I am back from a dealer group that equips and services spraying contractors. They want a battery-powered crop-spraying quadcopter to sell under contract, 2,000 a year. It should be mid-priced: contractors compare prices, but a lost spraying day costs them more.

What they need:

- **Load:** 45 litres (45 kg) of spray. Hover with a full tank for 6 minutes (0.1 h) on one battery.
- **Mass:** 54.6 kg with battery, so that it takes off under 100 kg, where their pilots' licences end.
- **Supply:** 51.8 V, to suit their chargers. Average draw in loaded hover no more than 13 kW, or the trailer's generator falls behind.
- **Transport:** one person packs it by hand, without tools, into a trailer bay 2.7 m long and 800 mm wide, under a shelf at 820 mm. Spray heads may travel in a box.
- **Spraying:** a full tank out in 4 minutes. The pilot changes droplet size in flight without changing the flow, and always knows how much liquid is left.
- **Flying:** it follows rows by itself, keeps its height over the crop and sees obstacles, also at night.
- **Battery change:** one person, no tools, under a minute, with no live metal in reach on the removed battery.
- **Abuse:** full-tank landings at 3 g. It works outdoors among farm chemicals and is hosed down every evening, so IP65.

On our side: we are a drone builder that buys in castings and mouldings. The volume pays for moulds and casting dies, but not for progressive press tools. Our moulders cannot cool thick solid sections, so a heavy plastic part needs another answer.

The designer's answer:

## Lifting 45 litres on 13 kW

The brief allows 54.6 + 45 = 99.6 kg, or 244 N per rotor. A 1.42 m rotor sweeps 1.58 m², and its ideal hover power is 244 N × 7.9 m/s = 1.93 kW. Four need 7.7 kW, so 13 kW asks for about 60% overall efficiency, which I assume. Rotors of 1.2 m would draw 7.7 × 1.42 / 1.2 / 0.60 = 15.2 kW, so they lose.

My parts tally comes to an estimated 60.5 kg, not 54.6. I therefore size everything for 105.5 kg: 259 N per rotor and about 14.1 kW.

## Three metres of rotors in an 800 mm bay

The rotor axes stand 1,690 mm apart across and 1,503 mm along, so the discs do not overlap. Across the tips that is 3.1 m, which rules out fixed arms. Arms that come off would break power leads, signal cables and hoses at every move. So the arms fold on upright shafts: the front pair rearward, the rear pair forward.

The front arms lie 66 mm higher. Folded, the 50 mm tubes pass with 16 mm between them. A front spray head would still hit the open rear arm, so it comes off first. That is the price of this fold.

Even without its battery the folded aircraft weighs over 40 kg, too much for one person to lift. A 20° ramp, in sections that one person can carry, therefore comes with it, and a self-holding hand winch for the bay's inner end, where 0.3 m stays free. With an assumed friction of 0.3, even the whole 60.5 kg needs 60.5 × 9.81 × (0.34 + 0.28) = 368 N on the strap. A 50 mm drum and a 250 mm crank make that 368 × 25 / 250 = 37 N at the hand. From the leading blade tips to the far end of the skids' footing is about 1.55 m. The ramp's top therefore runs level for 1.6 m, flush with the bay's floor, and the aircraft lies flat before it goes under the shelf. Skids that reach further back make this level run longer by as much.

## Arm, hinge and latch

Loaded hover takes an estimated 1,950 rpm. At 2,500 rpm a rotor gives about (2,500 / 1,950)² = 1.64 times hover thrust, or 425 N. At the mouth of the arm's root that bends the tube by 425 × 0.628 = 267 N m. A carbon tube of 50 × 46 has 3,480 mm³, so it sees 77 MPa, and about 95 across the screw holes just inside. A 40 mm tube with the same wall would bend twice as far.

The hinge takes 425 × 0.79 = 336 N m. If the two bushes carried it alone, 42 mm apart, each would take 8.0 kN, or 67 MPa. An over-centre lever also draws flat faces together. An eccentric pin sets its pull, and a sprung hook keeps it shut.

The frame is four 30 × 72 mm extruded beams on die-cast corner fittings, with plugs bonded and screwed in. Welding would soften the 6063-T6. A front fitting turned over serves at the rear, so two castings make four corners.

## Motors and blades

Hover needs about 3.5 kW × 0.9 / 204 rad/s = 15.4 N m. The direct-drive outrunner is rated at 16 N m, with a peak of 28; full thrust takes about 25. A geared motor would be lighter, but adds four gearboxes to seal and service. Two 6003 bearings, sealed on both sides, carry the shaft, and a wave spring preloads them. The cooling air brings water and dust into the motor, so its windings are coated with resin that leaves the air gaps between the coils open. Each rotor leans 5.5° about its arm, so part of its thrust helps to yaw the aircraft.

The blades are glass-filled nylon, up to 15 mm thick. Our moulders cannot cool that in one shot, so a spar of 0.38 of the thickness is moulded first and the outside over it. At top speed a blade pulls an estimated 7.2 kN. A steel bush let 2 mm into both holders takes this, and the M8 bolt only clamps.

## A tank that is weighed and cannot lift off

A float reads badly in a pitching tank, so the tank stands on four 50 kg weighing sensors. Straps would carry part of the weight and spoil the reading. Instead, four aluminium tongues under the side beams reach into notches in the tank, with about 2 mm of play. In a 2 g upward bounce a front tongue takes an estimated 375 N: 375 × 21 mm / 125 mm³ = 63 MPa, against a yield of 170.

The tank is rotomoulded HDPE with 3.5 mm walls.

## Droplet size apart from flow

A plain nozzle ties droplet size to pressure. A spinning disc does not, so each arm has a 72 mm disc running at up to 15,000 rpm, with a rim speed of 57 m/s.

Emptying in 4 minutes takes 11.3 L/min. One 12 L/min pump leaves almost nothing for losses, so there are two. Each disc gets 2.8 L/min, which needs 0.047 kg/s × 1,571 rad/s × 0.036² = 0.10 N m, against 0.15 rated. At the pumps' full 24 L/min it would need 0.20, so the flight controller then holds the discs to 11,000 rpm: 0.1 kg/s × 1,152 rad/s × 0.036² = 0.15 N m. That leaves nothing for the drag of seal and air, so the drag must be measured and the speed limit lowered to suit.

## Battery, leads and hoses

Fourteen 3.7 V cells make 51.8 V, and at 29 Ah they hold 1.5 kWh. Loaded hover takes 272 A; manager and contacts bear 350 A. The battery's contacts lie deep in narrow sockets, and the bare blades are on the aircraft. Latch posts find the lid 37 mm before the contacts meet.

Leads, signal cable and hose run through beams and arm tubes. A loose coil in each tube holds 80 mm of slack, of which folding draws 55. Every rotor has a throttle line of its own, so none needs the shared bus to fly.

The rotor motors' stators and magnet rings, the disc motors, rotor controllers, pumps, valves, cells, lidars, radar, camera, lamps and satellite antennas are bought.

## What 2,000 a year pays for

Fittings, arm roots, motor bases and bells are die-cast A380. Covers are moulded ASA, and the nose and tail brackets moulded glass-filled nylon; both need draft and even walls. Most sheet-metal parts are laser-cut, and bent where needed, since progressive tools are out. The 26,000 cell links justify a simple blanking die.

## Assembly and service

The frame is bonded first on a flat jig. Landing gear, sensors and battery guides follow. Each arm is built with its motor, set onto its spray head and hung on its shaft. Then come tank, nose, tail, propellers and battery. The seated battery lines up its latch posts before they are tightened.

In service a rotor controller lifts off its plugs after four screws, and with a disc off, the ring that feeds it unscrews for cleaning.

## Check against the brief

- **45 litres:** not shown; an estimated 46 to the brim leaves only 2% for the scatter of a rotomoulding. The first tanks must be measured, and the mould enlarged if they fall short. Lift is to be tested, because hover uses nearly all the motors' rated torque.
- **54.6 kg, under 100 kg at take-off:** missed, at an estimated 60.5 and 105.5 kg. Solid blades, the sealed finned battery and thick corner fittings are the main causes. Hollow carbon blades, though dearer, must start a saving of 5.9 kg plus all that the changes below add; the rest has to be found.
- **6 minutes:** missed. 1.5 kWh / 14.1 kW is 6.4 minutes to empty, and under 6 if a tenth stays in the cells. At 54.6 kg, 7.7 / 0.60 = 12.8 kW would leave 6.3 minutes with that tenth kept; as the efficiency is assumed, this must be timed.
- **51.8 V:** met. **13 kW:** missed, at about 14.1. Even at 54.6 kg, 12.8 is so close that the draw must be measured.
- **Trailer bay:** length and width met. The height isn't shown: the filler cap tops out at 816 mm as drawn, and the tolerances of skids, frame and tank have yet to be summed against the 4 mm left. If they exceed it, the filler neck must be shortened. Folded, it is about 0.67 m wide and 2.38 m long, because the blades point out fore and aft.
- **Packing by hand:** folding needs no tools, met, with levers and thumb buttons. One side must be folded before the other, or the aircraft stands tail-heavy; standing safely in any order is missed. The skids must reach further back for that, and how far has to be worked out. Getting it into the bay takes the ramp and the winch: 37 N at the crank suits one person, but neither is designed yet, so this need stays open until they are.
- **4-minute emptying, droplet control, liquid reading:** to be tested.
- **Rows, height, obstacles, night:** sensors and lamps are fitted; to be tested.
- **Battery change:** no tools and no live metal in reach, met, with slide latches and with 3 mm slots that a 12 mm test finger cannot enter; the minute is to be tested.
- **3 g landing:** to be tested with the lengthened skids; with the present ones I estimate 94 MPa in the leg seats.
- **IP65:** missed at the rotor motors, which are open for cooling. With their coated windings and sealed bearings, they must still be tested for water, dust and heat. Even then they are not IP65: either they are enclosed and sized anew for the heat, or the dealers accept open motors, which we have yet to ask. The rest is to be tested.
- **Farm chemicals:** not shown. Solvents in sprays can crack the ASA covers and the polycarbonate battery lid and light lenses; these need soaking tests under load, and another plastic if they crack.
- **Tooling limits:** no progressive tools, met. The blades' thickest shot is 0.38 × 15 = 5.7 mm; our moulders have yet to confirm that they can cool it.
- **Price:** not costed; this has to be done before release, to show whether it is mid-priced.

Three weak spots remain. The motor clamps reach an estimated 155 MPa against a yield of 160, so their screws must not exceed 3 N m. The corner fittings see an estimated 85 MPa in hover, hence about 140 at full thrust. Both need thicker metal, sized anew and fatigue-tested, and its weight saved elsewhere. And no sensor tells the pilot that an arm is locked: each latch needs a switch that lets the rotors start only when it is shut and hooked. Its place at the hook and the way of its lead have to be worked out, as the arm plug's four signal contacts are all taken.

The model that follows does not yet have the hollow blades, the longer skids, the thicker clamps and fittings, the latch switches, the ramp or the winch. Its release must wait for all of them, for the rest of the weight saving, and for every test and open point in the check above.

design.py (build123d, millimetres) builds the pieces and their assembly, and ends with product, the parts list, where each made piece names the folder of its shop programs. Its other words: bodies: what moves as one, the first standing still; joins: how the copies of a body hold; joints: a tree, each at 0 in the pose drawn; stops: copies that meet at the end of a range; loops: pins that close a linkage; springs: their two ends; cables: drawn only; order: each copy with the way it comes from, and how far; show: about six seconds of the product at work; carries: the load of its use; yearly: how many are made in a year; spec: the ratings, loads, sizes and flows of such a product; drives: what moves each axis; tools: tool points with their payload; balances: it walks, flies, swims or balances. Part 1 of 6:

FILE: design.py
"""Crop-spraying quadcopter, 45 litres: folding arms, four rotors, four rotary atomizers. The nose points to +y."""
import math
from functools import cache

from build123d import *


# Threads and draft
PITCH = {2.5: 0.45, 3: 0.5, 4: 0.7, 5: 0.8, 6: 1.0, 8: 1.25}
CLEARANCE = {2.5: 2.9, 3: 3.4, 4: 4.5, 5: 5.5, 6: 6.6, 8: 9.0}
PILOT = 2.4  # for 2.9 thread-forming screws in plastics
DRAFT = 1.0
CORE_DRAFT = 1.5
BLEND_R = 0.8  # inside corners of castings and mouldings
UP, DOWN = Vector(0, 0, 1), Vector(0, 0, -1)
RIGHT, LEFT, AHEAD, AFT = Vector(1, 0, 0), Vector(-1, 0, 0), Vector(0, 1, 0), Vector(0, -1, 0)

# Frame: four extruded beams, plugged onto four corner fittings
BEAM_Z, BEAM_W, BEAM_H = 540, 30, 72
BEAM_SIDE, BEAM_FLANGE = 2.5, 5  # walls
BEAM_TOP, BEAM_BOTTOM = BEAM_Z + BEAM_H / 2, BEAM_Z - BEAM_H / 2
SIDE_X, SIDE_END = 175, 236
CROSS_Y, CROSS_END = 260, 148
PLUG_LENGTH, PLUG_PLAY, PLUG_TAPER, PLUG_BOLTS = 40, 0.15, 0.5, (9, 31)  # bonded with epoxy, and screwed
PLUG_BORE, FITTING_WALL, GUARD_T = (9.5, 24), 6, 1.2
WINDOW, WINDOW_DEPTH, ROD_SLOT, ROD_SLOT_DEPTH = (24, 43, -22, 22), 12, 7, 23

# Folding arms: u runs along the arm from its folding shaft, v across it toward the latch
HINGE_X, HINGE_Y, ARM_STEP = 226, 260, 33
ARM_ANGLE, ARM_OFFSET, ARM_LENGTH = 37, 20, 790
FOLD = 90 + ARM_ANGLE
TUBE_D, TUBE_BORE, TUBE_START, TUBE_SHORT = 50, 46, 92, 52
ROOT_HALF, ROOT_NOSE, ROOT_INNER, ROOT_OUTER, ROOT_BLOCK = 34, 17, -17, 49, 58
SLEEVE_D, SLEEVE_END, GLUE_GAP = 56, 162, 0.15
TUBE_PIN_U = SLEEVE_END - 5.5  # two screws set the tube to the rotor's cant, and back up its glue
LUG_HALF, LUG_D, FORK_HALF, FORK_DEPTH = 26, 25, 27.1, 16
FOLD_SHAFT_D, BUSH_D, BUSH_FLANGE, BUSH_LENGTH = 10, 12, 18, 12

# Over-centre latch: eccentric pin on the fitting, lever shaft on the root, rod pin on the lever, safety hook at its tip
LATCH_V, ANCHOR_U, LEVER_U, CRANK, OVER_CENTRE = 58, -14, 30, 60, 2
PIN_D, HOOK_PIN_D, PIN_PLAY = 6, 4, 0.1
ANCHOR_D, CAM_D, CAM_THROW, ANCHOR_FLATS = 10, 8, 0.9, 8  # the eccentric that sets the latch
ROD_T, ROD_EYE, ROD_BOW = 6, 14, 10
LEVER_HALF, LEVER_SLOT, LEVER_HUB, EAR_T = 9, 3.3, 14, 5.5
LEVER_WEB = (74, 103)
GRIP = (76, 97)
HOOK_AT, HOOK_T, HOOK_OPEN, LEVER_OPEN = (118, 8), 3, 25, 182

# Motor pod: its origin is where the rotor's axis meets the arm tube's, and x runs outward along the arm
CANT = 5.5
DECK_Z, DECK_T, CUP_D, CLAMP_GAP = 34, 5, 124, 0.5
CLAMP_START, CLAMP_END, POST_X, POST_Y = -134, -56, (-127, -91), 35
CLAMP_WALL, CLAMP_HAUNCH = 3.5, 3  # the cap's wall grows by the haunch from its crown to its flanges
CLAMP_SCREW_X = (-109, -70)  # the clamp's screws are tightened to 3 N m, with thread lock
CLAMP_BOSS_D, CLAMP_BOSS_H, CLAMP_WEB_H, BASE_RIB_T, BASE_RIB_H = 10, 16, 19, 4.5, 21  # webs tie the screws' bosses to the sleeve
CANT_SCREW_X, LINER_D, LINER_BORE, LINER_LENGTH = -109, TUBE_BORE - 2 * GLUE_GAP, 40, 84
LEAD_SLOT, SLOT_TOP, SLOT_FOOT, SLOT_LINING = (-126, -86, -8, 8, 5), 28.8, 17, 2  # through base, tube and liner; a grommet lines it
LEAD_PLUGS, LEAD_PLUG_HEAD = {"Arm plug": (-124, -99), "Pod plug": (-96, -88)}, (7.5, 11)  # they stand in the grommet, and the controller is set down on them
PHASE_X, PHASE_PINS, PHASE_PIN, PHASE_PLUG_H, PHASE_SCREW_Y = -79, (-9.5, 0, 9.5), (6, 7), 11, 21  # the motor's plug, under the controller's nose
TAIL_SCREWS = [(-91, s * 21) for s in (-1, 1)]  # they hold the lower shell's tail to the clamp cap
LUG_ANGLES, LUG_R, LUG_SCREW_R, SHELL_SCREW_Z = (25, 115, -115, -25), 77.5, 69, 28
POD_R, POD_TAIL, POD_HALF, POD_TOP, POD_TAIL_TOP, POD_BOTTOM, POD_WALL = 84, -140, 58, 45, 28, -33, 2.2
LENS_ARC, LENS_R, LENS_T, LENS_DROP = 105, 89, 2.4, 13
POD_SEAM_Z, POD_SEAM = 11, 0.7  # a step runs round the upper shell
ESC_Z, ESC_X, ESC_HALF, ESC_H, ESC_NOSE = 30, (-137, -84), 48, 32, (-74.5, 26, 51)

# Rotor motor: a frameless outrunner on two 6003 bearings
MOTOR_PCD, MOTOR_BOLTS = 64, (45, 135, 225, 315)
BEARING_BORE, BEARING_D, BEARING_W, BEARING_Z = 17, 35, 10, (39, 86)
BEARING_SEAT, BEARING_SLIDE = BEARING_D - 0.02, BEARING_D + 0.02  # N7 for the upper bearing, which takes the lift; H7 for the lower one, which floats
PILOT_TOP, SHAFT_WASHER_T = 37, 4  # a wave spring on the base's pilot preloads the pair
BEARING_SPRING, SPRING_STRIP, SPRING_WAVES = (BEARING_D - 0.5, 27, BEARING_Z[0] - PILOT_TOP), 0.5, 3  # outside, inside and fitted height
STATOR_D, STATOR_BORE, STATOR_Z, STACK = 128, 96, 63, 28
MAGNET_RING_D, AIR_GAP = 139, 0.5
BELL_D, BELL_BOTTOM, BELL_TOP, BELL_T = 144, 49, 110, 4
HUB_BOTTOM, SHAFT_SEAT_D, SHAFT_HEAD_D, SHAFT_HEAD_H = 100, 19, 28, 3
VENTS, VENT_R, SPOKE_W, CARRIER_VENT_D = 8, (34, 62), 9, 12  # the bell draws air in under its skirt, through carrier and windings, and out at its top

# Folding propeller, 56 x 20 inch
PIVOT_R, HOLDER_END, HOLDER_HALF, LOWER_HOLDER_T, UPPER_HOLDER_T = 47, 44, 26, 11, 5
HOLDER_BOLTS = [(x, y) for x in (-19, 19) for y in (-14, 14)]
BLADE_ROOT_D, BLADE_ROOT_T, BLADE_BUSH_D, BLADE_WASHER_T, WAVE_GAP = 44, 15, 14, 1, 1
BUSH_SEAT, BUSH_PLAY, BLADE_PLAY = 2, 0.04, 0.2  # each bush is let into both holders, which take the blade's pull from it; the bolt only clamps
BLADE_PARK, BLADE_FOLD = {1: 20.5, -1: -19}, {1: [-121, 131], -1: [-131, 121]}  # as parked, and as far as a blade swings, by the rotor's hand
# radius, leading edge, trailing edge, thickness, pitch angle, rise. Solid, and thick near the leading edge, so that it neither twists up nor flutters below 3000 rpm
BLADE = [(58, 17, -17, 13.5, 0, 0), (78, 21, -22, 13.5, 5, 0), (100, 26, -31, 14.5, 12, 0), (135, 31, -44, 15, 18, 0), (180, 35, -49, 14.5, 20, 1), (240, 36, -46, 13.5, 18, 2),
         (280, 36.5, -42.5, 12.8, 16, 2.5), (320, 37, -39, 12, 14, 3), (360, 37, -35.5, 11.3, 12.6, 3.5), (400, 37, -32, 10.5, 11.5, 4), (480, 36, -25, 8.6, 9.5, 5), (560, 35, -19, 6.8, 8, 5),
         (600, 33, -16, 5.8, 7.5, 5), (640, 29, -14, 4.8, 7, 5), (685, 20, -13, 3.4, 7, 5), (709, 14, -11, 2.4, 6.5, 5)]
BLADE_EDGE, SPAR_EDGE = 0.9, 1.5
SHANK_R, SHANK_SPAR_TAIL = (78, 135), 0.9  # the shank is oval out to the first radius, and has become an aerofoil at the second
SPAR, SPAR_SHARE, SPAR_ROOT_D, SPAR_ROOT_T = BLADE[:-2], 0.38, 36, 5.4  # a blade is too thick for one shot, so its middle third is moulded first

# Atomizer, in the pod's coordinates
SPIGOT_D, SPIGOT_BORE, SPIGOT_TOP, SOCKET_D, SOCKET_MOUTH = 39, 34, 5, 44.5, -33
BUCKLE_Z, BUCKLE_D, BUCKLE_TRAVEL = (-20, -48), 6, 3.5  # locking pin and thumb button
HOUSING_R, HOUSING_HALF, HOUSING_X, HOUSING_TOP, HOUSING_BOTTOM, HOUSING_WALL = 21, 16, 50, -34, -128, 2.2
VALVE_X, VALVE_SCREWS_Z, DRIVER_X = 61, (-78, -104), (23, 41)
BARREL_D, BARREL_BORE, COLLAR_BOTTOM, BARREL_BOTTOM = 48, 41, -170, -264
BARREL_SCREW_Z, BARREL_RING_Z, BARREL_RING, COLLAR_END = -175, -183, (38, 1.5), -187  # three set screws in blind holes clock the barrel on the collar, and an O-ring seals it
BARREL_MOUTH, BARREL_STEP_Z, COLLAR_BORE = 42, -178.5, 32  # the mouth is wider than the O-ring, which so passes the screws' holes untouched
STEM_D, STEM_TOP, COUPLING_THREAD, COUPLING_Z, COUPLING_TURN = 8, -22, 12, -17, 135  # the valve plugs into a coupling in the pod
NOSE_D, NOSE_TOP = 12, 16.5  # and the lead into a socket in the bracket
COLLAR_SCREWS, SPIN_SCREWS = [polar(12, a) for a in (0, 120, 240)], [polar(10, a) for a in (60, 180, 300)]
SPIN_SHAFT_D, SEAL_D, SEAL_W = 10, 14, 3
HOOD_D, HOOD_RIM, SPRAY_DISC_D, SPRAY_DISC_Z = 84, -294, 72, -297
INLET_X, INLET_D, INLET_LENGTH, INLET_SLANT, FEED_D, ATOMIZER_DROP = 32, 10, 24, 25, 6, 110
INLET_SPIGOT, INLET_BORE, INLET_SEAT = (7, 6.5), 4.5, 8.3
HOOD_NECK_R, GALLERY_Z, GALLERY_H, GALLERY_R, JETS, JET_D, JET_R = 13, -277.5, 8, 9.5, 8, 1.8, 11.3  # a ring gallery feeds the disc all round its hub
FEED_THREAD, FEED_SEAT_Z, FEED_FLANGE, FEED_SEAL, FEED_SEAL_Z = (28, 1), -287, (34, 2), (23, 1.5), -271.7  # the ring is screwed in by its knurled flange, and an O-ring seals it

# Landing gear: each skid is bent flat, and leans outward
SKID_D, SKID_WALL, SKID_BEND_R, SKID_LEAN, SKID_Y = 28, 2, 56, 10, 14
SKID_TOP = 183  # half the distance between the legs where they meet the beam
SKID_CORNERS = [(437, 120), (397, 14), (263, 14), (165, 113)]  # half-length and height of the knee, toe, heel and arch
SEAT_DEPTH, SEAT_MOUTH, SEAT_FLANGE = 17, 62, 5
SEAT_BOLTS = [(x, back) for x in (-2.5, 7.5) for back in (33, 50)]  # x counts outward
SEAT_RIB_X, SEAT_RIB, SEAT_RIB_END = ((-13.5, -10.5), (11.5, 15)), ((52, 5), (39, 23)), 34  # two ribs carry the leg's moment past the screws: their faces, their (back, depth), and their end on the socket
ROD_D, ROD_WALL, SUPPORT_Z = 20, 1.5, {1: 325, -1: 224}
TEE_HALF, TEE_BRANCH, TEE_WALL, ROD_SHORT = 38, 52, 3, 18
RADAR_X, RADAR_D, RADAR_H, HANGER_DROP, HANGER_W, HANGER_SCREWS = 18, 74, 83, 37, 36, 23
HANGER_PLAY, HANGER_MOUTH = 0.2, 12  # the bracket is open at the top, so that its bolt draws both cheeks onto the rod

# Clips for the folded arms: place along the beam, and +1 for the upper (front) arm
CLIPS, CLIP_W, CLIP_WALL, CLIP_SCREWS = [(-124, 1), (136, -1)], 28, 4, [(y, z) for y in (-7, 7) for z in (-24, -12)]
BUFFER_D, BUFFER_H, BUFFER_X, BUFFER_STEM, LIP_ANGLE = 8, 2.5, 14, 4, 7  # rubber buffers in the clip's mouth
LOOP_SCREW_X, RIVET_NUT_D, RIVET_NUT_LENGTH, RIVET_NUT_HEAD = 8, 6, 8.5, 1.1

# Tank, in the aircraft's coordinates: its side (y, z), its front (x, z) and its plans (x, y)
TANK_WALL, TANK_R, TANK_DRAFT = 3.5, 8, 1.2
TANK_HALF, SUMP_HALF, TANK_SHOULDER, TANK_SLOPE = 184, 155, 600, 10
TANK_SIDE = [(-88, 720), (-54, 762), (186, 762), (231, 716), (231, 470), (238, 420), (218, 307), (148, 250), (124, 184), (45, 219), (-21, 192), (-45, 252), (-88, 358)]
TANK_TOP, TANK_EAVES, RIDGE_HALF = 757, 722, {300: 59, -200: 31}  # the ridge narrows toward the tail
TANK_FOOT = [(SUMP_HALF, 345), (135, 256), (88, 206), (84, 170)]
SUMP_PLAN, CROWN_PLAN = [(90, -110), (170, -48), (170, 140), (100, 257)], [(150, -105), (200, -62), (200, 208), (150, 250)]
TANK_RIBS, RIB_Z, RIB_H, RIB_DEPTH, RIB_R, RIB_DRAFT = ((-90, 52), (96, 220)), (351, 416), 30, 7, 6, 25
NECK_X, NECK_Y, NECK_HOLE, NECK_H, NECK_THREAD, NECK_PITCH = -122, 100, 92, 68, 116, 8
CAP_D, CAP_SKIRT, CAP_RIBS, GASKET_T = 136, 38, 12, 2.4
NECK_TURNS, NECK_THREAD_Z, THREAD_DEPTH, THREAD_CREST, THREAD_PLAY = 1.5, 52, 2.5, 1.6, 0.3  # a moulded thread with flanks of 30 degrees
CAP_LUGS, LUG_ARC = range(5, 360, 60), 20  # the cap's thread is six lugs; each is moulded through a slot in the top, outside the gasket
PUMP_X, PUMP_D, PUMP_LENGTH, PORT_D, PORT_THREAD, PORT_LENGTH = 53, 58, 116, 24, 36, 18
METER_Y, METER_Z, METER_SCREWS, METER_PLATE, METER_DEPTH = 272, 410, 22, 2, 22  # 12 clear of the weighed tank
METER_STUB_Y = METER_Y - METER_DEPTH / 2
SENSOR_Y, SENSOR_SCREWS, SENSOR_LENGTH, SENSOR_H, SENSOR_PAD_T = (-42, 172), 19, 56, 19, 10
SENSOR_HALF, PAD_HALF, PAD_PLAY = 10, 13, (3, 4)  # the pads, which are wider than the sensors, locate the tank; their play across and along takes its scatter and its growth in the sun
RETAINER_Y, RETAINER_W, RETAINER_T, RETAINER_LIP, RETAINER_SCREWS = (-54, 105), 30, 5, (3, 5), [(8, y) for y in (-7, 7)]  # four retainers under the side beams hold the tank down
RETAINER_REACH, RETAINER_PLAY, NOTCH_H, NOTCH_R = 16, (5, 8, 2), 26, 4  # each reaches into a notch in the sump; its play at the tip, beside and below keeps it off the weighed tank
HOSE_X, HOSE_Z, HOSE_D, HOSE_TEE_Y, HOSE_INLET_D = 169, 478, 14, -6, 21
HOSE_BORE, STUB_THREAD, STUB_BOSS, STUB_LENGTH, STUB_BORE = 10, 16, 7, 17, 8  # pumps and meter have barbs for hose 14 x 10, with union nuts M16 x 1.5
HOSE_INLETS, HOSE_CLAMPS = (HOSE_TEE_Y, -98), (HOSE_TEE_Y - 20, 78)  # the front and the rear arm's hose go into the side beam

# Front module
COVER_WALL, COVER_LEAN, WELL_TOP = 2.5, 4, 2.5
COVER_PLAN = [(60, 240, 20), (90, 245, 20), (128, 247, 12), (129, 304, 14), (161, 323, 9), (136, 392, 60), (104, 458, 20), (70, 476, 16)]
COVER_ROOF = [(222, 718, 66, 713, 668), (320, 700, 66, 696, 654), (400, 679, 66, 675, 637), (486, 651, 60, 647, 613)]  # y, crown, crease (x, z), eaves
COVER_RIM = [(200, 605), (390, 605), (415, 566), (520, 566)]
BAND_BOTTOM, BAND_KNUCKLE, BAND_TOP, BAND_WALL, FLOOR_Z = 528, 562, 609, 3, 548
BAND_RIM = [(144, 240, 0), (146, 303, 8), (185, 335, 9), (181, 362, 50), (152, 420, 60), (114, 463, 20), (72, 481, 16)]
BAND_CREST = [(141, 240, 0), (142, 304, 8), (166, 324, 9), (153, 358, 50), (125, 421, 60), (106, 460, 20), (70, 478, 16)]
BAY = [(128, 278, 6), (128, 312, 8), (141, 326, 8), (112, 398, 10), (56.5, 400, 6), (56.5, 520, 0)]
FRONT_BOLTS, FRONT_BOLT_Z, FRONT_WELLS = (-95, -35, 35, 95), 536, [(s * x, y, z) for s in (-1, 1) for x, y, z in ((113, 296, 660), (82, 424, 638))]
BELLY_Z, BELLY_SCREWS = 501, [(s * x, y) for s in (-1, 1) for x, y in ((105, 330), (76, 380))]
HARNESS_X, HARNESS_Y, HARNESS_Z, HARNESS_D, BELLY_HOLE_Y = 76, 279, 560, 20, 412
LIDAR_HALF, LIDAR_Y, LIDAR_H, LIDAR_SCREWS = 55, (428, 490), 69, [(x, 446) for x in (-35, 35)]
LAMP_Z, LAMP_D, LAMP_THREAD = 545, 31, 20
BOX_HALF, BOX_Y, BOX_BOTTOM, BOX_WALL, BOX_VENT_Z, BOX_VENT_D = 46, (304, 424), 443, 2.2, 466, 5
CAMERA_AT, CAMERA_D, CAMERA_H = (-38, 447), 36, 64
CASE_Y, CASE_HALF, CASE_H, CASE_FLOOR, LID_T = 335, 45, 42, 3, 3
COMPUTER_HALF, COMPUTER_H, COMPUTER_SCREWS = 30, 12, [(-16, 16), (16, -16)]
M8_PITCH, M8_ROWS, M8_SOCKET, M8_PLUG = 16, (19, 33.5), (6, 3, 7), (10, 26)  # each lead has a sealed socket of its own in the case: its thread, hexagon and nose, and its plug
FLIGHT_PLUGS = {"left bus": (-12, -27), "right bus": (12, -27), "backup": (0, 28.5), "computer": (23, -15),
                "front left": (-26, 13), "rear left": (-26, 20), "front right": (26, 13), "rear right": (26, 20)}  # on the flight control board
BOARD_HALF, BOARD_HOLES, BOARD_T, DAMPER_H = 33, 28, 1.6, 6
POWER_BOARD_AT, POWER_BOARD, POWER_HOLES, STANDOFF_H = (81, 350), (22, 42), (18, (-38, 25.5)), 6
POT_FLOOR, POT_BOARD, POT_LEVEL, POT_H, POT_EARS = 2, 4, 17.5, 18, (30, 20)  # heights in the tray that each distribution board is potted in
BOARD_PARTS = (1.3, 10.8)  # room that its parts take below and above it
BOARD_PLUGS = [*[(x, y) for y in (14.5, 36.5) for x in (-14.5, 0, 14.5)], (0, -36)]  # six outlets, whose latches face a finger's aisle between the rows, and the inlet
MAST_X, MAST_Y, MAST_HALF, MAST_H, MAST_SCREWS, MAST_LEAD, MAST_LEAD_D, MAST_PLUG = 170, 273, 31, 68, [(-10, -18), (14, 4)], (4, -12), 8, 12

# Rear module and battery
TAIL_PLAN = [(195, -90, 0), (195, -270, 40), (184, -304, 40), (140, -337, 80), (70, -355, 120)]
TAIL_CREST = [(173, -90, 0), (173, -250, 14), (168, -270, 14), (140, -279, 40), (70, -283, 120)]
TAIL_LEVELS, TAIL_FRONT, TAIL_OPENING = (506, 590, 630), -108, (156, -258)
TAIL_RIM = [(-60, 611), (-138, 611), (-145, 510), (-216, 510), (-230, 580), (-322, 580), (-328, 510), (-400, 510)]
REAR_BOLTS, REAR_WELLS, TRAY_Z = (-95, -35, 35, 95), [(s * x, y, z) for s in (-1, 1) for x, y, z in ((112, -293, 598), (68, -325, 588))], 528
BATTERY_Y, BATTERY_BOTTOM, BATTERY_SEAT, BATTERY_TOP, HANDLE_TOP = -171, 367, 600, 645, 663
PACK_HALF, PACK_WALL, LID_HALF, PACK_PORTS = (128, 66), 3, (152, 77), [(x, y) for x in (-120, 120) for y in (-57, 57)]
FOOT_RIM, DECK_PLATE, LID_SLEEVE = 24, 3, (6.8, 5.3, 7)
KEY_X, KEY_H = 112, 8  # two ribs on the foot meet the rear beam if the battery is turned round
CELLS, CELL_SIZE, CELL_PAD_T, BMS_H, BMS_HALF = 14, (15, 98, 216), 3, 19, (118, 44)  # the pads leave the cells room to swell by a tenth
CELL_TABS, TAB_T, TAB_FOLD = (6, 40), 0.4, 7.5  # each tab is bent over a copper link and laser-welded to it from above, before the stack goes into the case
COMB_T, LINK_T, LINK_W, STRAP_W, STRAP_SCREW_Z = 2.5, 3, 16, 14, 609.5  # the links lie on two combs; two straps lead up to the manager
FILLER_T, PACK_FINS, PACK_FIN_T, PACK_CORNER = 2, range(16, 97, 16), 2.8, 114  # the cells' edges give their heat through gap filler to the finned long walls
PACK_VENT_Y, PACK_VENT_THREAD = 64.4, 16  # two vents in the deck breathe, and in a fault blow down between the fins, away from the handle
PACK_RIBS, PACK_FOOT = (10, 40), (18, 2)  # ribs on the short sides, with a slot between the middle two; a round foot under each corner
CONTACT_X, CONTACT_T, CONTACT_HALF, CONTACT_TIP = 142, 3, 12, 624  # the live contacts lie deep in the battery, the blades on the aircraft
SIGNAL_PINS, SIGNAL_TIP = [(CONTACT_X + x, y) for x in (-1.6, 1.6) for y in (-15.5, 15.5)], 612  # CAN, its ground, and a pin that says that the battery is home
SOCKET_HALF, TERMINAL_X, BUSBAR_T = (6.5, 25.5), (100, 126.5), 4
GUIDE_X, GUIDE_HALF, GUIDE_SCREWS, GUIDE_PINS, PLUG_SCREWS = 135, 46, 13, (142.5, 35), 22
CATCH_Y, CATCH_X, CATCH_H, CATCH_SCREWS, CATCH_TRAVEL = 66, (108, 135.5), 10, (113, 131), 4  # a slide latch on each front corner of the lid
CATCH_BOLT, CATCH_PLAY = (BATTERY_TOP + 5.3, BATTERY_TOP + 8.3), 0.6
POST_D, POST_NECK, POST_SHANK, POST_TOP = 10, 5, (8, 12), 661  # the post that it locks on; it finds the lid 37 before the blades do
DISPLAY_Y = -50
LID_BANDS, BAND_DEPTH = [(100, 136, *ys) for ys in ((-72, -30), (30, 59))], 0.6  # sunk on each side of the lid, ahead of the handle's foot and behind it
POWER_HOLE_Z, POWER_HOLE_D = 524, 24
TONGUE_X, TONGUE_HALF, TONGUE_Z, LUG_SCREW_Z = (149, 155), 39, (568, 583), 576  # the blade ends in a copper tongue with M5 terminals
ROTOR_LUGS, TAP_LUG, LUG_AIM_Z = (-21, -7, 7, 21), 33, 500  # places of the terminals; the rotors' four lugs are fanned toward the hole in the beam
CABLE_LUGS = {"Cable lug": (11, 2.2, 8.5, 24), "Tap lug": (9, 1.2, 6, 18)}  # width and thickness of the palm, barrel, and length from the hole
FUSE_Y, FUSE_Z, FUSE_BLOCK, FUSE_EARS, FUSE_EAR_T = -127, 531, (13, 16, 22), 20.5, 3  # on the right beam's inner face, where it is reached with the battery out


# ---------------------------------------------------------------- sketches and features

def at_z(z):
    return Plane.XY.offset(z)


def at_x(x):
    """Sketch plane with the coordinates (y, z); it faces +x."""
    return Plane.YZ.offset(x)


def at_y(y):
    """Sketch plane with the coordinates (x, z); it faces -y."""
    return Plane.XZ.offset(-y)


def slope(degrees):
    return math.tan(math.radians(degrees))


def polar(r, degrees):
    return r * math.cos(math.radians(degrees)), r * math.sin(math.radians(degrees))


def anticlockwise(points):
    area = sum(a[0] * b[1] - b[0] * a[1] for a, b in zip(points, [*points[1:], points[0]]))
    return list(points) if area > 0 else list(points)[::-1]


def rounded(points, r=0.0, closed=True):
    """Lines and arcs through corners (x, y) or (x, y, radius)."""
    spots, count, runs = [Vector(p[0], p[1]) for p in points], len(points), []
    for k, p in enumerate(points):
        radius = (p[2] if len(p) > 2 else r) if closed or 0 < k < count - 1 else 0
        here = spots[k]
        back, on = (spots[k - 1] - here).normalized(), (spots[(k + 1) % count] - here).normalized()
        half = math.radians(back.get_angle(on)) / 2
        if radius <= 0 or half > 1.569:
            runs.append([here])
            continue
        leg, rise = radius / math.tan(half), radius / math.sin(half) - radius
        runs.append([here + back * leg, here + (back + on).normalized() * rise, here + on * leg])
    edges = []
    for k, run in enumerate(runs):
        if len(run) == 3:
            edges.append(Edge.make_three_point_arc(*run))
        if (closed or k < count - 1) and (runs[(k + 1) % count][0] - run[-1]).length > 1e-5:
            edges.append(Edge.make_line(run[-1], runs[(k + 1) % count][0]))
    return Wire(edges)


def outline(points, r=0.0, on=Plane.XY):
    return Face(rounded(anticlockwise(points), r)).moved(on.location)


def rect(x0, x1, y0, y1, r=0.0, on=Plane.XY):
    return outline([(x0, y0), (x1, y0), (x1, y1), (x0, y1)], r, on)


def disc(d, x=0.0, y=0.0, on=Plane.XY):
    return Face(Wire.make_circle(d / 2)).moved(on.location * Pos(x, y))


def rib(a, b, width, on=Plane.XY):
    """A strip from a to b."""
    a, b = Vector(*a), Vector(*b)
    side = (b - a).normalized().cross(UP) * (width / 2)
    return outline([(p.X, p.Y) for p in (a + side, b + side, b - side, a - side)], 0, on)


def both_sides(half):
    """The whole outline from its half at x >= 0."""
    return [*half, *[(-p[0], *p[1:]) for p in half[::-1] if p[0]]]


def inset(points, by):
    """The corners of an outline, moved inward; their radii follow."""
    points, moved = anticlockwise(points), []
    for k, p in enumerate(points):
        here, before, after = (Vector(*q[:2]) for q in (p, points[k - 1], points[(k + 1) % len(points)]))
        one, two = UP.cross((here - before).normalized()), UP.cross((after - here).normalized())
        new = here + (one + two) * (by / (1 + one.dot(two)))
        moved.append((new.X, new.Y, *[max(r - math.copysign(1, one.cross(two).Z) * by, 0.6) if r else 0 for r in p[2:]]))
    return moved


def prism(face, length, draft=0.0):
    """The face drawn out along its normal (against it, if the length is negative), narrowing by the draft."""
    face = face if length > 0 else -face
    plane = Plane(face)
    if not draft:
        return Solid.extrude(face, plane.z_dir * abs(length))
    flat = Face(face.outer_wire().transform_shape(plane.forward_transform))
    flat = flat if flat.normal_at().Z > 0 else -flat
    return Solid.extrude_taper(flat, (0, 0, abs(length)), draft).moved(plane.location)


def pad(faces, *lengths, draft=0.0, mode=Mode.ADD):
    """Extrudes sketches, one way or both, with draft."""
    faces = faces if isinstance(faces, list) else [faces]
    for solids in [[prism(face, length, draft) for face in faces] for length in lengths]:
        add(solids, mode=mode)


def pocket(faces, *lengths, draft=0.0):
    pad(faces, *lengths, draft=draft, mode=Mode.SUBTRACT)


def faceted(rows):
    """A body of flat faces, through outlines whose sides are parallel."""
    sides = [[a[k - 1], a[k], b[k], b[k - 1]] for a, b in zip(rows, rows[1:]) for k in range(len(a))]
    return Solid(Shell([Face(Wire.make_polygon(corners)) for corners in (rows[0], rows[-1], *sides)])).fix()


def section(points, r=0.0, on=Plane.XY):
    """A sketch of (radius, height) beside the z axis of a plane."""
    return outline(points, r, Plane.XZ).moved(on.location)


def turned(points, r=0.0, on=Plane.XY, mode=Mode.ADD):
    revolve(section(points, r, on), Axis(on.origin, on.z_dir), mode=mode)


def ring(outer, inner, z0, z1):
    """The section of a ring, by its diameters."""
    return [(inner / 2, z0), (outer / 2, z0), (outer / 2, z1), (inner / 2, z1)]


def hole(at, along, d, through, **more):
    """A drilled hole that has its full diameter over the given length."""
    return dict(at=Vector(at), along=Vector(along).normalized(), d=d, depth=round(through + 0.3 * d + 0.5, 1), **more)


def clear(at, along, m, through, **more):
    return hole(at, along, CLEARANCE[m], through, **more)


def tapped(at, along, m, length):
    return hole(at, along, round(m - PITCH[m], 1), length + 1.5 * PITCH[m], tap=m, tap_depth=length)


def reamed(at, along, d, through):
    return hole(at, along, round(d - 0.3, 1), through + 1, ream=d, countersink=d + 0.8)


def drill(holes):
    """Cuts holes, each with the drill's point, its thread at the major diameter, and its countersink."""
    cutters = []
    for h in holes:
        r, depth = h.get("ream", h["d"]) / 2, h["depth"]
        mouth, sunk = h.get("tap", 2 * r) / 2, h.get("countersink", 0) / 2
        points = [(0, -0.5), *([(sunk + 0.5, -0.5), (mouth, sunk - mouth)] if sunk else [(mouth, -0.5)])]
        if "tap" in h:
            points += [(mouth, h["tap_depth"]), (r, h["tap_depth"])]
        points += [(r, depth - 0.6 * r), (0, depth)]
        cutters.append(Solid.revolve(section(points), 360, Axis.Z).moved(Plane(h["at"], z_dir=h["along"]).location))
    add(cutters, mode=Mode.SUBTRACT)


def blend(body, where=lambda at: True, r=BLEND_R, inside=True):
    """Rounds the sharp inside corners of a casting or a moulding, or else its sharp outside edges."""
    sides = {}
    for face in body.faces():
        for edge in face.edges():
            if where(edge @ 0.5):
                sides.setdefault(edge, []).append((face.normal_at(edge @ 0.5), edge % 0.5))
    turns = {edge: pair[0][0].cross(pair[-1][0]).dot(pair[0][1]) for edge, pair in sides.items()}
    fillet([edge for edge, turn in turns.items() if (-turn if inside else turn) > 0.25], r)


def mirrored(part):
    with BuildPart() as other:
        add(part)
        mirror(about=Plane.YZ, mode=Mode.REPLACE)
    return other.part


# ---------------------------------------------------------------- frame

def beam_section():
    """Outside and inside of the beams' profile."""
    w, h = BEAM_W / 2, BEAM_H / 2
    return (-w, w, -h, h, 2), (-w + BEAM_SIDE, w - BEAM_SIDE, -h + BEAM_FLANGE, h - BEAM_FLANGE, 0.5)


def plug_bolts(end):
    """Places along a beam of the bolts that hold it on its two plugs."""
    return [s * (end - back) for s in (-1, 1) for back in PLUG_BOLTS]


def side_beam_holes(side):
    """The beam runs along y; side is +1 for the right one."""
    top, wall = BEAM_H / 2, BEAM_W / 2
    holes = [clear((0, y, s * top), DOWN * s, 4, BEAM_FLANGE, countersink=9) for y in plug_bolts(SIDE_END) for s in (1, -1)]
    holes += [tapped((0, y + s * SENSOR_SCREWS, top), DOWN, 3, BEAM_FLANGE + 1) for y in SENSOR_Y for s in (-1, 1)]
    holes += [tapped((0, BATTERY_Y + s * GUIDE_SCREWS, top), DOWN, 4, BEAM_FLANGE + 1.4) for s in (-1, 1)]
    holes += [tapped((side * x, SKID_Y + s * (SKID_TOP - back), -top), UP, 4, BEAM_FLANGE + 1.4) for s in (-1, 1) for x, back in SEAT_BOLTS]
    holes += [hole((side * wall, y + dy, s * dz), LEFT * side, RIVET_NUT_D, BEAM_SIDE, countersink=RIVET_NUT_D + 1) for y, s in CLIPS for dy, dz in CLIP_SCREWS]
    holes += [hole((-side * wall, BATTERY_Y, POWER_HOLE_Z - BEAM_Z), RIGHT * side, POWER_HOLE_D, BEAM_SIDE)]
    holes += [hole((-wall, FUSE_Y + s * FUSE_EARS, FUSE_Z - BEAM_Z), RIGHT, RIVET_NUT_D, BEAM_SIDE, countersink=RIVET_NUT_D + 1) for s in (-1, 1) if side > 0]
    holes += [hole((0, y, top), DOWN, 5, BEAM_FLANGE) for y in SENSOR_Y] + [hole((0, y, -top), UP, HOSE_INLET_D, BEAM_FLANGE) for y in HOSE_INLETS]
    holes += [tapped((side * LOOP_SCREW_X, y, -top), UP, 4, BEAM_FLANGE + 1.4) for y in HOSE_CLAMPS]
    holes += [tapped((side * x, y + dy, -top), UP, 4, BEAM_FLANGE + 1.4) for y in RETAINER_Y for x, dy in RETAINER_SCREWS]
    return holes


def side_beam(side):
    outside, inside = beam_section()
    with BuildPart() as beam:
        extrude(rect(*outside, at_y(0)), SIDE_END, both=True)
        extrude(rect(*inside, at_y(0)), SIDE_END, both=True, mode=Mode.SUBTRACT)
        drill(side_beam_holes(side))
    return beam.part


def make_right_beam():
    return side_beam(1)


def make_left_beam():
    return side_beam(-1)


def cross_beam_holes(end):
    """The beam runs along x; end is +1 for the front one."""
    top, wall = BEAM_H / 2, BEAM_W / 2
    holes = [clear((x, 0, s * top), DOWN * s, 4, BEAM_FLANGE, countersink=9) for x in plug_bolts(CROSS_END) for s in (1, -1)]
    holes += [tapped((x, 0, top), DOWN, 4, BEAM_FLANGE + 1.4) for x in (FRONT_BOLTS if end > 0 else REAR_BOLTS)]
    holes += [hole((s * HARNESS_X, end * wall, HARNESS_Z - BEAM_Z), AFT * end, HARNESS_D, BEAM_SIDE) for s in (-1, 1)]
    if end > 0:
        holes += [tapped((s * METER_SCREWS, 0, -top), UP, 4, BEAM_FLANGE + 1.4) for s in (-1, 1)]
        holes += [hole((x, wall, FRONT_BOLT_Z - BEAM_Z), AFT, RIVET_NUT_D, BEAM_SIDE) for x in FRONT_BOLTS]
    return holes


def cross_beam(end):
    outside, inside = beam_section()
    with BuildPart() as beam:
        extrude(rect(*outside, at_x(0)), CROSS_END, both=True)
        extrude(rect(*inside, at_x(0)), CROSS_END, both=True, mode=Mode.SUBTRACT)
        drill(cross_beam_holes(end))
    return beam.part


def make_front_beam():
    return cross_beam(1)


def make_rear_beam():
    return cross_beam(-1)


# The corner fitting's origin is on the folding shaft, level with the arm. Turned over, a front fitting is a rear one.
ARM_WAY = Plane.XY.rotated((0, 0, ARM_ANGLE))
STOP_FACE = Plane((0, 0, 0), ARM_WAY.y_dir, ARM_WAY.x_dir)
PLUG_HEIGHT = BEAM_H - 2 * BEAM_FLANGE - 2 * PLUG_PLAY
PLUG_HALF = BEAM_W / 2 - BEAM_SIDE - PLUG_PLAY
SIDE_PLUG = Plane((SIDE_X - HINGE_X, SIDE_END - HINGE_Y, -ARM_STEP), RIGHT, AFT)
CROSS_PLUG = Plane((CROSS_END - HINGE_X, CROSS_Y - HINGE_Y, -ARM_STEP), AFT, LEFT)


def on_arm(u, v, *r):
    point = ARM_WAY.from_local_coords((u, v))
    return (point.X, point.Y, *r)


def plug_bodies():
    """Each plug tapers from a flat shoulder for the beam's end, and has a lead-in."""
    rows = [(0, 0), (PLUG_LENGTH - 1.5, (PLUG_LENGTH - 1.5) * slope(PLUG_TAPER)), (PLUG_LENGTH, 1.2)]
    for plug in (SIDE_PLUG, CROSS_PLUG):
        pad(rect(-BEAM_W / 2, BEAM_W / 2, 1 - BEAM_H / 2, BEAM_H / 2, 2, plug), -3)
        loft([rect(by - PLUG_HALF, PLUG_HALF - by, by - PLUG_HEIGHT / 2, PLUG_HEIGHT / 2 - by, 2.5 - by, plug.offset(along)) for along, by in rows], ruled=True)


def plug_bores():
    """The cable ways; the screws' tips stay inside their walls."""
    w, h = PLUG_BORE
    return [prism(rect(-w, w, -h, h, 4, plug.offset(PLUG_LENGTH)), -PLUG_LENGTH - FITTING_WALL - 5, DRAFT) for plug in (SIDE_PLUG, CROSS_PLUG)]


def ear_gap():
    return prism(rect(-64, -26, -ROD_SLOT / 2 + 0.1, ROD_SLOT / 2 - 0.1, 0, at_y(56)), 44, DRAFT)


@cache
def fitting_casting():
    """The lug flares into the box along the arm's line, so that the arm's moment goes straight into the walls."""
    x0, y0, w = CROSS_PLUG.origin.X + 0.3, SIDE_PLUG.origin.Y + 0.3, FITTING_WALL
    bottom, r = -ARM_STEP - BEAM_H / 2, LUG_D / 2
    body = [(x0, y0, 5), (-25, y0, 6), (-20, 4, 4), on_arm(1.5, 20, 3), on_arm(1.5, 50, 3), on_arm(-36, 50, 8), (x0, 19, 5)]
    room = [(x0 + w, y0 + w, 4), (-29.2, y0 + w, 4), (-25, 5.5, 6), on_arm(1.5 - w, 22.5, 4), on_arm(1 - w, 45, 3), on_arm(-33, 45, 6), (x0 + w, 14, 4)]
    lug = [(-28, y0 + 4, 0), (-25.5, y0 + 4, 1), (-14, -r, 12), (r, -r, 12), (r, r, 12), (-9, r, 8), (-14, r + 4, 0), (-29, r, 0)]
    core = [(-22.6, -10.8, 1.2), (-10, -6.5, 2), (-10, 7.5, 2), (-17, 7.5, 1.2), (-19.7, 3.7, 3)]
    ears = [on_arm(-34, 47, 1), on_arm(-3, 47, 1), on_arm(-3, 67, 9), on_arm(-21, 67, 9)]
    with BuildPart() as fitting:
        pad(outline(ears), LEVER_HALF, -LEVER_HALF, draft=2)
        add(ear_gap(), mode=Mode.SUBTRACT)
        pad(outline(body), ROOT_HALF, bottom, draft=0.7)
        pad(outline(lug), LUG_HALF, -LUG_HALF, draft=DRAFT)
        plug_bodies()
        pocket(outline(room, on=at_z(bottom)), ROOT_HALF - w - bottom, draft=0.7)
        add(plug_bores(), mode=Mode.SUBTRACT)
        blend(fitting, lambda at: abs(at.Z - ROOT_HALF + w) < 0.1, 1.5)
        for s in (-1, 1):
            pocket(disc(BUSH_D - 1, on=at_z(s * LUG_HALF)), -s * LUG_HALF, draft=2)
            pocket(outline(core, on=at_z(s * LUG_HALF)), -s * LUG_HALF, draft=DRAFT)
    return fitting.part


def plug_holes():
    """Two from above and two from below in each plug."""
    return [tapped(plug.origin + plug.z_dir * back + UP * (s * PLUG_HEIGHT / 2), DOWN * s, 4, 9)
            for plug in (SIDE_PLUG, CROSS_PLUG) for back in PLUG_BOLTS for s in (1, -1)]


def fitting_holes():
    x, y, anchor = MAST_X - HINGE_X, MAST_Y - HINGE_Y, on_arm(ANCHOR_U, LATCH_V - CAM_THROW)
    return [*plug_holes(), hole((0, 0, LUG_HALF), DOWN, BUSH_D - 0.3, 2 * LUG_HALF + 1, ream=BUSH_D, countersink=BUSH_D + 0.8),
            reamed((*anchor, LEVER_HALF), DOWN, ANCHOR_D, EAR_T), hole((*anchor, -ROD_SLOT / 2), DOWN, PIN_D - 0.3, EAR_T + 1, ream=PIN_D),
            *[tapped((x + dx, y + dy, ROOT_HALF), DOWN, 3, 7) for dx, dy in MAST_SCREWS], hole((x + MAST_LEAD[0], y + MAST_LEAD[1], ROOT_HALF), DOWN, MAST_LEAD_D, 6)]


@cache
def make_right_fitting():
    with BuildPart() as fitting:
        add(fitting_casting())
        pocket(rect(ROOT_NOSE, 70, -80, 40, 0, STOP_FACE), 5)  # the flat face that stops the arm
        pocket(rect(*WINDOW, 3, STOP_FACE), -WINDOW_DEPTH)  # for the cables and the hose
        pocket(rect(WINDOW[1] - 8, 80, -ROD_SLOT / 2, ROD_SLOT / 2, 3, STOP_FACE), -ROD_SLOT_DEPTH)
        drill(fitting_holes())
    return fitting.part


def make_left_fitting():
    return mirrored(make_right_fitting())


def make_window_guard():
    """Edge trim that keeps the cables and the hose off the window's milled edge; its two ends leave room for the latch rod."""
    (v0, v1, z0, z1), t = WINDOW, GUARD_T
    with BuildPart() as guard:
        pad(rect(v0 - t, v1 + t, z0 - t, z1 + t, 3 + t), 2 * t)
        pad(rect(*WINDOW, 3), -FITTING_WALL)
        pocket(rect(v0 + t, v1 - t, z0 + t, z1 - t, 3 - t), 2 * t, -FITTING_WALL)
        fillet(guard.edges().group_by(Axis.Z)[-1], 0.9 * t)
        pocket(rect(v1 - 8, v1 + 8, -ROD_SLOT / 2 - 1, ROD_SLOT / 2 + 1), 3 * t, -FITTING_WALL)
    return guard.part


# ---------------------------------------------------------------- arm root and latch

def lattice():
    """Eight three-cornered pockets between the ribs on the root's inner side."""
    u0, u1, half = 20.5, 52.5, 29
    u = (u0 + u1) / 2
    rim = [(u0, -half), (u, -half), (u1, -half), (u1, 0), (u1, half), (u, half), (u0, half), (u0, 0)]
    cells = [inset([(u, 0), a, b], 1.3) for a, b in zip(rim, [*rim[1:], rim[0]])]
    return [prism(outline(cell, 1.2, at_y(ROOT_INNER)), -8, 3) for cell in cells]


def root_cores(stock):
    """What the slides form: the fork with the cable way and the gap between the ears, and the tube's socket."""
    gap, ears = FORK_HALF - stock, LEVER_HALF + 0.55
    fork = prism(rect(-40, 80, -gap, gap, 0, at_x(-ROOT_NOSE - 1)), ROOT_NOSE + 1 + FORK_DEPTH, 1.0 if stock else 0)
    way = prism(rect(-5, 45, -25.8, 25.8, 4, at_x(FORK_DEPTH)), ROOT_BLOCK - 6 - FORK_DEPTH, DRAFT)
    between = prism(rect(ROOT_OUTER, 80, -ears, ears, 0, at_x(FORK_DEPTH)), 40, 0.8)
    r = TUBE_D / 2 + GLUE_GAP
    bore = [(0, ROOT_BLOCK - 7), (21.5, ROOT_BLOCK - 7), (22.3, TUBE_START), (r - 3 * stock, TUBE_START), (r - stock, SLEEVE_END - 0.8 - stock), (r + 0.8, SLEEVE_END), (0, SLEEVE_END)]
    socket = Solid.revolve(section(bore), 360, Axis.Z).moved(Plane((0, ARM_OFFSET, 0), z_dir=RIGHT).location)
    return fork, way, between, socket


def catch_outline():
    """The tooth on the root's sleeve that the safety hook takes hold under."""
    return [(137, 45), (144, 45), (144, 53), (149, 53), (149, 54.5), (145, 58), (137, 58)]

@cache
def root_casting(stock=0.5):
    nose = ROOT_NOSE
    plan = [(-nose, ROOT_INNER, nose - 0.5), (ROOT_BLOCK - 3, ROOT_INNER, 3), (ROOT_BLOCK + 3, 0, 8), (ROOT_BLOCK + 3, 36, 8), (ROOT_BLOCK - 6, ROOT_OUTER, 6),
            (-1.5, ROOT_OUTER, 1), (-1.5, nose + 1, 0), (-nose, nose - 5, 10)]
    ear = [(FORK_DEPTH + 1, 47, 1), (LEVER_U + 18, 47, 1), (LEVER_U + 6, LATCH_V + 8, 8), (LEVER_U - 9, LATCH_V + 8, 8)]
    with BuildPart() as root:
        pad(outline(plan), ROOT_HALF, -ROOT_HALF, draft=DRAFT)
        pocket(rect(nose - 1, 60, -40, 40, 0, at_x(0)), -20)  # the flat faces that meet the fitting
        turned([(0, ROOT_BLOCK - 8), (SLEEVE_D / 2, ROOT_BLOCK - 8), (SLEEVE_D / 2 + 1, ROOT_BLOCK), (SLEEVE_D / 2 + 1, 80), (SLEEVE_D / 2, 82), (SLEEVE_D / 2, SLEEVE_END - 12),
                (SLEEVE_D / 2 + 1, SLEEVE_END - 10), (SLEEVE_D / 2 + 1, SLEEVE_END - 1), (SLEEVE_D / 2, SLEEVE_END), (0, SLEEVE_END)], on=Plane((0, ARM_OFFSET, 0), z_dir=RIGHT))
        pad(outline(ear), LEVER_HALF + 0.5 + EAR_T, -LEVER_HALF - 0.5 - EAR_T, draft=2)
        pad(outline(catch_outline()), 2.5, -2.5)
        for core in root_cores(stock):
            add(core, mode=Mode.SUBTRACT)
        add(lattice(), mode=Mode.SUBTRACT)
        for s in (-1, 1):
            pocket(outline([(20, -13, 3), (53, -13, 3), (57.5, 0, 6), (57.5, 35, 6), (50, 45.5, 4), (20, 45.5, 3)], on=at_z(s * ROOT_HALF)), -s * 2.8, draft=10)
        blend(root, lambda at: abs(abs(at.Z) - ROOT_HALF + 2.8) < 0.1 and FORK_DEPTH + 2 < at.X < ROOT_BLOCK)
    return root.part


def tube_pins():
    """Point on the sleeve, and the way in. One root serves both hands: whichever screw is on top lies at that rotor's cant."""
    ways = [Vector(0, math.sin(math.radians(CANT)), s * math.cos(math.radians(CANT))) for s in (-1, 1)]
    return [(Vector(TUBE_PIN_U, ARM_OFFSET) - way * (SLEEVE_D / 2 + 1), way) for way in ways]


def root_holes():
    ears = LEVER_HALF + 0.5 + EAR_T
    return [reamed((0, 0, ROOT_HALF), DOWN, FOLD_SHAFT_D, 2 * ROOT_HALF), reamed((LEVER_U, LATCH_V, ears), DOWN, PIN_D, 2 * ears), *[tapped(at, way, 4, 5.5) for at, way in tube_pins()]]


def make_arm_root():
    with BuildPart() as root:
        add(root_casting(0))
        drill(root_holes())
    return root.part


def make_arm_tube():
    with BuildPart() as tube:
        extrude(disc(TUBE_D, on=at_x(0)), ARM_LENGTH - TUBE_SHORT - TUBE_START)
        extrude(disc(TUBE_BORE, on=at_x(0)), ARM_LENGTH, mode=Mode.SUBTRACT)
        x = ARM_LENGTH - TUBE_START
        pocket(lead_slot(0, 0).moved(Pos(x, 0)), TUBE_D)
        drill([hole((x + CANT_SCREW_X, 0, -TUBE_D / 2), UP, 4.1, 3)])
        ways = [DOWN.rotate(Axis.X, a) for a in (0, 180 - 2 * CANT, 2 * CANT - 180)]  # each hand of arm takes one of the two lower holes
        drill([hole(RIGHT * (TUBE_PIN_U - TUBE_START) - way * (TUBE_D / 2), way, 4.1, 3) for way in ways])
    return tube.part


def fold_shaft_profile():
    """Head on top, a shoulder 0.1 short of the fork's underside, and an M6 end for the locknut."""
    r, grip = (FOLD_SHAFT_D - 0.03) / 2, 2 * ROOT_HALF - 0.1
    return [(0, 3), (7.5, 3), (8, 2.5), (8, 0), (r, 0), (r, -grip + 0.8), (r - 0.8, -grip), (3, -grip), (3, -grip - 11), (0, -grip - 11)]


def make_folding_shaft():
    with BuildPart() as shaft:
        turned(fold_shaft_profile())
    return shaft.part


def make_fold_bush():
    with BuildPart() as bush:
        r = FOLD_SHAFT_D / 2 + 0.02
        turned([(r, 1), (BUSH_FLANGE / 2, 1), (BUSH_FLANGE / 2, 0), (BUSH_D / 2, 0), (BUSH_D / 2, 1 - BUSH_LENGTH), (r, 1 - BUSH_LENGTH)])
    return bush.part


E_CLIP = {PIN_D: (5, 11, 0.7), HOOK_PIN_D: (3.2, 7, 0.6)}  # DIN 6799 by the pin's diameter: groove, outside, thickness


def pin_profile(d, grip):
    """A headed pin with a groove for its clip."""
    r, (groove, _, t) = (d - PIN_PLAY) / 2, E_CLIP[d]
    a, b = -grip - 0.2, -grip - 0.25 - t
    return [(0, 1.5), (0.75 * d, 1.5), (0.75 * d, 0), (r, 0), (r, a), (groove / 2, a), (groove / 2, b), (r, b), (r, b - 1.2), (r - 0.5, b - 1.7), (0, b - 1.7)]


def headed_pin(d, grip):
    with BuildPart() as pin:
        turned(pin_profile(d, grip))
    return pin.part


PIN_GRIPS = {"Rod pin": (PIN_D, 2 * LEVER_HALF), "Lever shaft": (PIN_D, 2 * (LEVER_HALF + 0.5 + EAR_T)), "Hook pin": (HOOK_PIN_D, 2 * LEVER_HALF)}


def make_rod_pin():
    return headed_pin(*PIN_GRIPS["Rod pin"])


def make_lever_shaft():
    return headed_pin(*PIN_GRIPS["Lever shaft"])


def make_hook_pin():
    return headed_pin(*PIN_GRIPS["Hook pin"])


ANCHOR_HEAD = (LEVER_HALF + 3, LEVER_HALF + 7)


def anchor_profile():
    """Hexagon, upper journal, lower journal and an M6 end. The nut draws the cam's shoulder onto the lower ear."""
    r, (_, top), shoulder, neck, tip = (ANCHOR_D - 0.04) / 2, ANCHOR_HEAD, -ROD_SLOT / 2, 0.5 - LEVER_HALF, -LEVER_HALF - 10
    return [(0, top), (r, top), (r, shoulder), (PIN_D / 2 - 0.02, shoulder), (PIN_D / 2 - 0.02, neck), (3, neck), (3, tip + 0.6), (2.4, tip), (0, tip)]


def make_eccentric_pin():
    """Half a turn moves the rod's eye by twice the throw; it is set so that the lever shuts with a firm push, and locked."""
    with BuildPart() as pin:
        turned(anchor_profile())
        pocket(disc(ANCHOR_D + 4, on=at_z(-ROD_SLOT / 2)) - disc(CAM_D - PIN_PLAY, CAM_THROW, 0, at_z(-ROD_SLOT / 2)), ROD_SLOT)
        pocket(disc(ANCHOR_D + 4, on=at_z(ANCHOR_HEAD[0])) - hexagon(ANCHOR_FLATS, at_z(ANCHOR_HEAD[0])), 5)
    return pin.part


def lever_core():
    """The channel between the lever's cheeks, open through but for the web under the grip."""
    x0, x1 = LEVER_WEB
    channel = prism(rect(-20, 140, -LEVER_SLOT - 0.35, LEVER_SLOT + 0.35, 0, at_y(-12)), -30, 1.0)
    return channel - prism(rect(x0, x1, 3.5, 30), 8).moved(Pos(0, 0, -4))


@cache
def lever_casting():
    r, (x, y) = LEVER_HUB / 2, HOOK_AT
    plan = [(-r, -r, r - 0.5), (CRANK - 14, -r, 20), (CRANK, -r - 2, 12), (CRANK + 14, -r, 20), (106, -r, 10), (x + 7, y - 6, 6), (x + 4, y + 9, 6), (104, r, 10), (-r, r, r - 0.5)]
    with BuildPart() as lever:
        pad(outline(plan), LEVER_HALF, -LEVER_HALF, draft=CORE_DRAFT)
        add(lever_core(), mode=Mode.SUBTRACT)
        blend(lever)
    return lever.part


def lever_holes():
    return [reamed((x, y, LEVER_HALF), DOWN, d, 2 * LEVER_HALF) for x, y, d in ((0, 0, PIN_D), (CRANK, -OVER_CENTRE, PIN_D), (*HOOK_AT, HOOK_PIN_D))]


def make_latch_lever():
    with BuildPart() as lever:
        add(lever_casting())
        drill(lever_holes())
    return lever.part


def make_lever_sleeve():
    """Rubber grip; its inner side is the stop that the lever lies on, past centre."""
    r, inner = LEVER_HUB / 2, ARM_OFFSET + SLEEVE_D / 2 - LATCH_V
    with BuildPart() as sleeve:
        extrude(rect(inner, r + 2.5, -LEVER_HALF - 2, LEVER_HALF + 2, 3), GRIP[1] - GRIP[0])
        extrude(rect(-r, r, -LEVER_HALF, LEVER_HALF), GRIP[1], mode=Mode.SUBTRACT)
    return sleeve.part


ROD_END = (LEVER_U + CRANK - ANCHOR_U, -OVER_CENTRE)


def rod_outline():
    """Bowed round the lever shaft; stretched by some hundredths, it keeps the arm on its stop."""
    (x, y), r, mid = ROD_END, ROD_EYE / 2, LEVER_U - ANCHOR_U
    return [(-r, -r, 6.5), (9, -r, 6), (mid, ROD_BOW - 4, 40), (x - 9, y - r, 6), (x + r, y - r, 6.5), (x + r, y + r - 1, 6.5), (mid, ROD_BOW + 6, 60), (-r, r - 1, 6.5)]


def rod_holes():
    return [reamed((*at, ROD_T / 2), DOWN, d, ROD_T) for at, d in (((0, 0), CAM_D), (ROD_END, PIN_D))]


def make_latch_rod():
    with BuildPart() as rod:
        extrude(outline(rod_outline()), ROD_T / 2, both=True)
        drill(rod_holes())
    return rod.part


def hook_outline():
    """About its pin: the claw below, the finger tab outward."""
    return [(-5, -1, 4), (1.3, -8, 2), (1.3, -13.6, 0.3), (-3, -13.6, 0.3), (-3, -14.7, 0.3), (0.3, -16.5, 1), (6, -16.5, 2), (6, -3, 2), (17, 2, 8), (30, 12, 1.5), (27, 15.5, 1.5), (15, 7, 8), (-4, 5.5, 4)]


def make_safety_hook():
    with BuildPart() as hook:
        extrude(outline(hook_outline()), HOOK_T)
        extrude(disc(HOOK_PIN_D + 0.2), HOOK_T, mode=Mode.SUBTRACT)
    return hook.part


SPRING_WIRE, SPRING_COIL = 0.7, 6.2
SPRING_TIPS = ((-19, -0.6), (14, 7.3))


def make_hook_spring():
    """Three coils on the hook's pin; one leg lies on the lever's web, the other is turned down over the hook's tab."""
    top = 4 * SPRING_WIRE
    with BuildPart() as spring:
        turned(ring(SPRING_COIL, SPRING_COIL - 2 * SPRING_WIRE, 0, top))
        r = (SPRING_COIL - SPRING_WIRE) / 2
        for start, tip, z in zip((polar(r, 100), polar(r, 115)), SPRING_TIPS, (top - 0.5, 0.5)):
            way = Vector(*tip) - Vector(*start)
            extrude(disc(SPRING_WIRE - 0.02, on=Plane((*start, z), z_dir=way)), way.length)
        extrude(disc(SPRING_WIRE, *SPRING_TIPS[1], at_z(0.9)), -3.6)
    return spring.part


# ---------------------------------------------------------------- motor pod

POSTS = [(x, s * POST_Y) for x in POST_X for s in (-1, 1)]
CLAMP_SCREWS = [(x, s * POST_Y) for x in CLAMP_SCREW_X for s in (-1, 1)]
PHASE_SCREWS = [(PHASE_X, s * PHASE_SCREW_Y) for s in (-1, 1)]
TUBE_AXIS = Plane((0, 0, 0), UP, RIGHT)


def radial(angle, r, z):
    return Vector(*polar(r, angle), z)


def lead_slot(more, z):
    x0, x1, y0, y1, r = LEAD_SLOT
    return rect(x0 - more, x1 + more, y0 - more, y1 + more, r + more, at_z(z))


def half_clamp(side, haunch=0):
    """Half of the sleeve round the arm tube, with its two flanges; side is +1 above the tube."""
    r = TUBE_D / 2 + CLAMP_WALL + haunch
    turned([(0, CLAMP_START), (r, CLAMP_START), (r, CLAMP_END), (0, CLAMP_END)], on=Plane((0, 0, -side * haunch), UP, RIGHT))
    pocket(rect(-200, 0, -50, 50, 0, at_z(side * CLAMP_GAP)), -side * 40)
    pad(rect(CLAMP_START - 1, CLAMP_END + 1, -POST_Y - 7, POST_Y + 7, 6, at_z(side * CLAMP_GAP)), side * 6, draft=2)


def clamp_bore():
    pocket(disc(TUBE_D, on=at_x(CLAMP_START - 5)), 90)


def drafted_ends(side):
    """Leans the sleeve's two ends, so that they leave the die."""
    for x, way in ((CLAMP_START, 1), (CLAMP_END, -1))[:1 if side > 0 else 2]:
        pocket(outline([(x - way, side * 6.5), (x, side * 6.5), (x + way, side * 32), (x - way, side * 32)], on=at_y(0)), 31, -31)
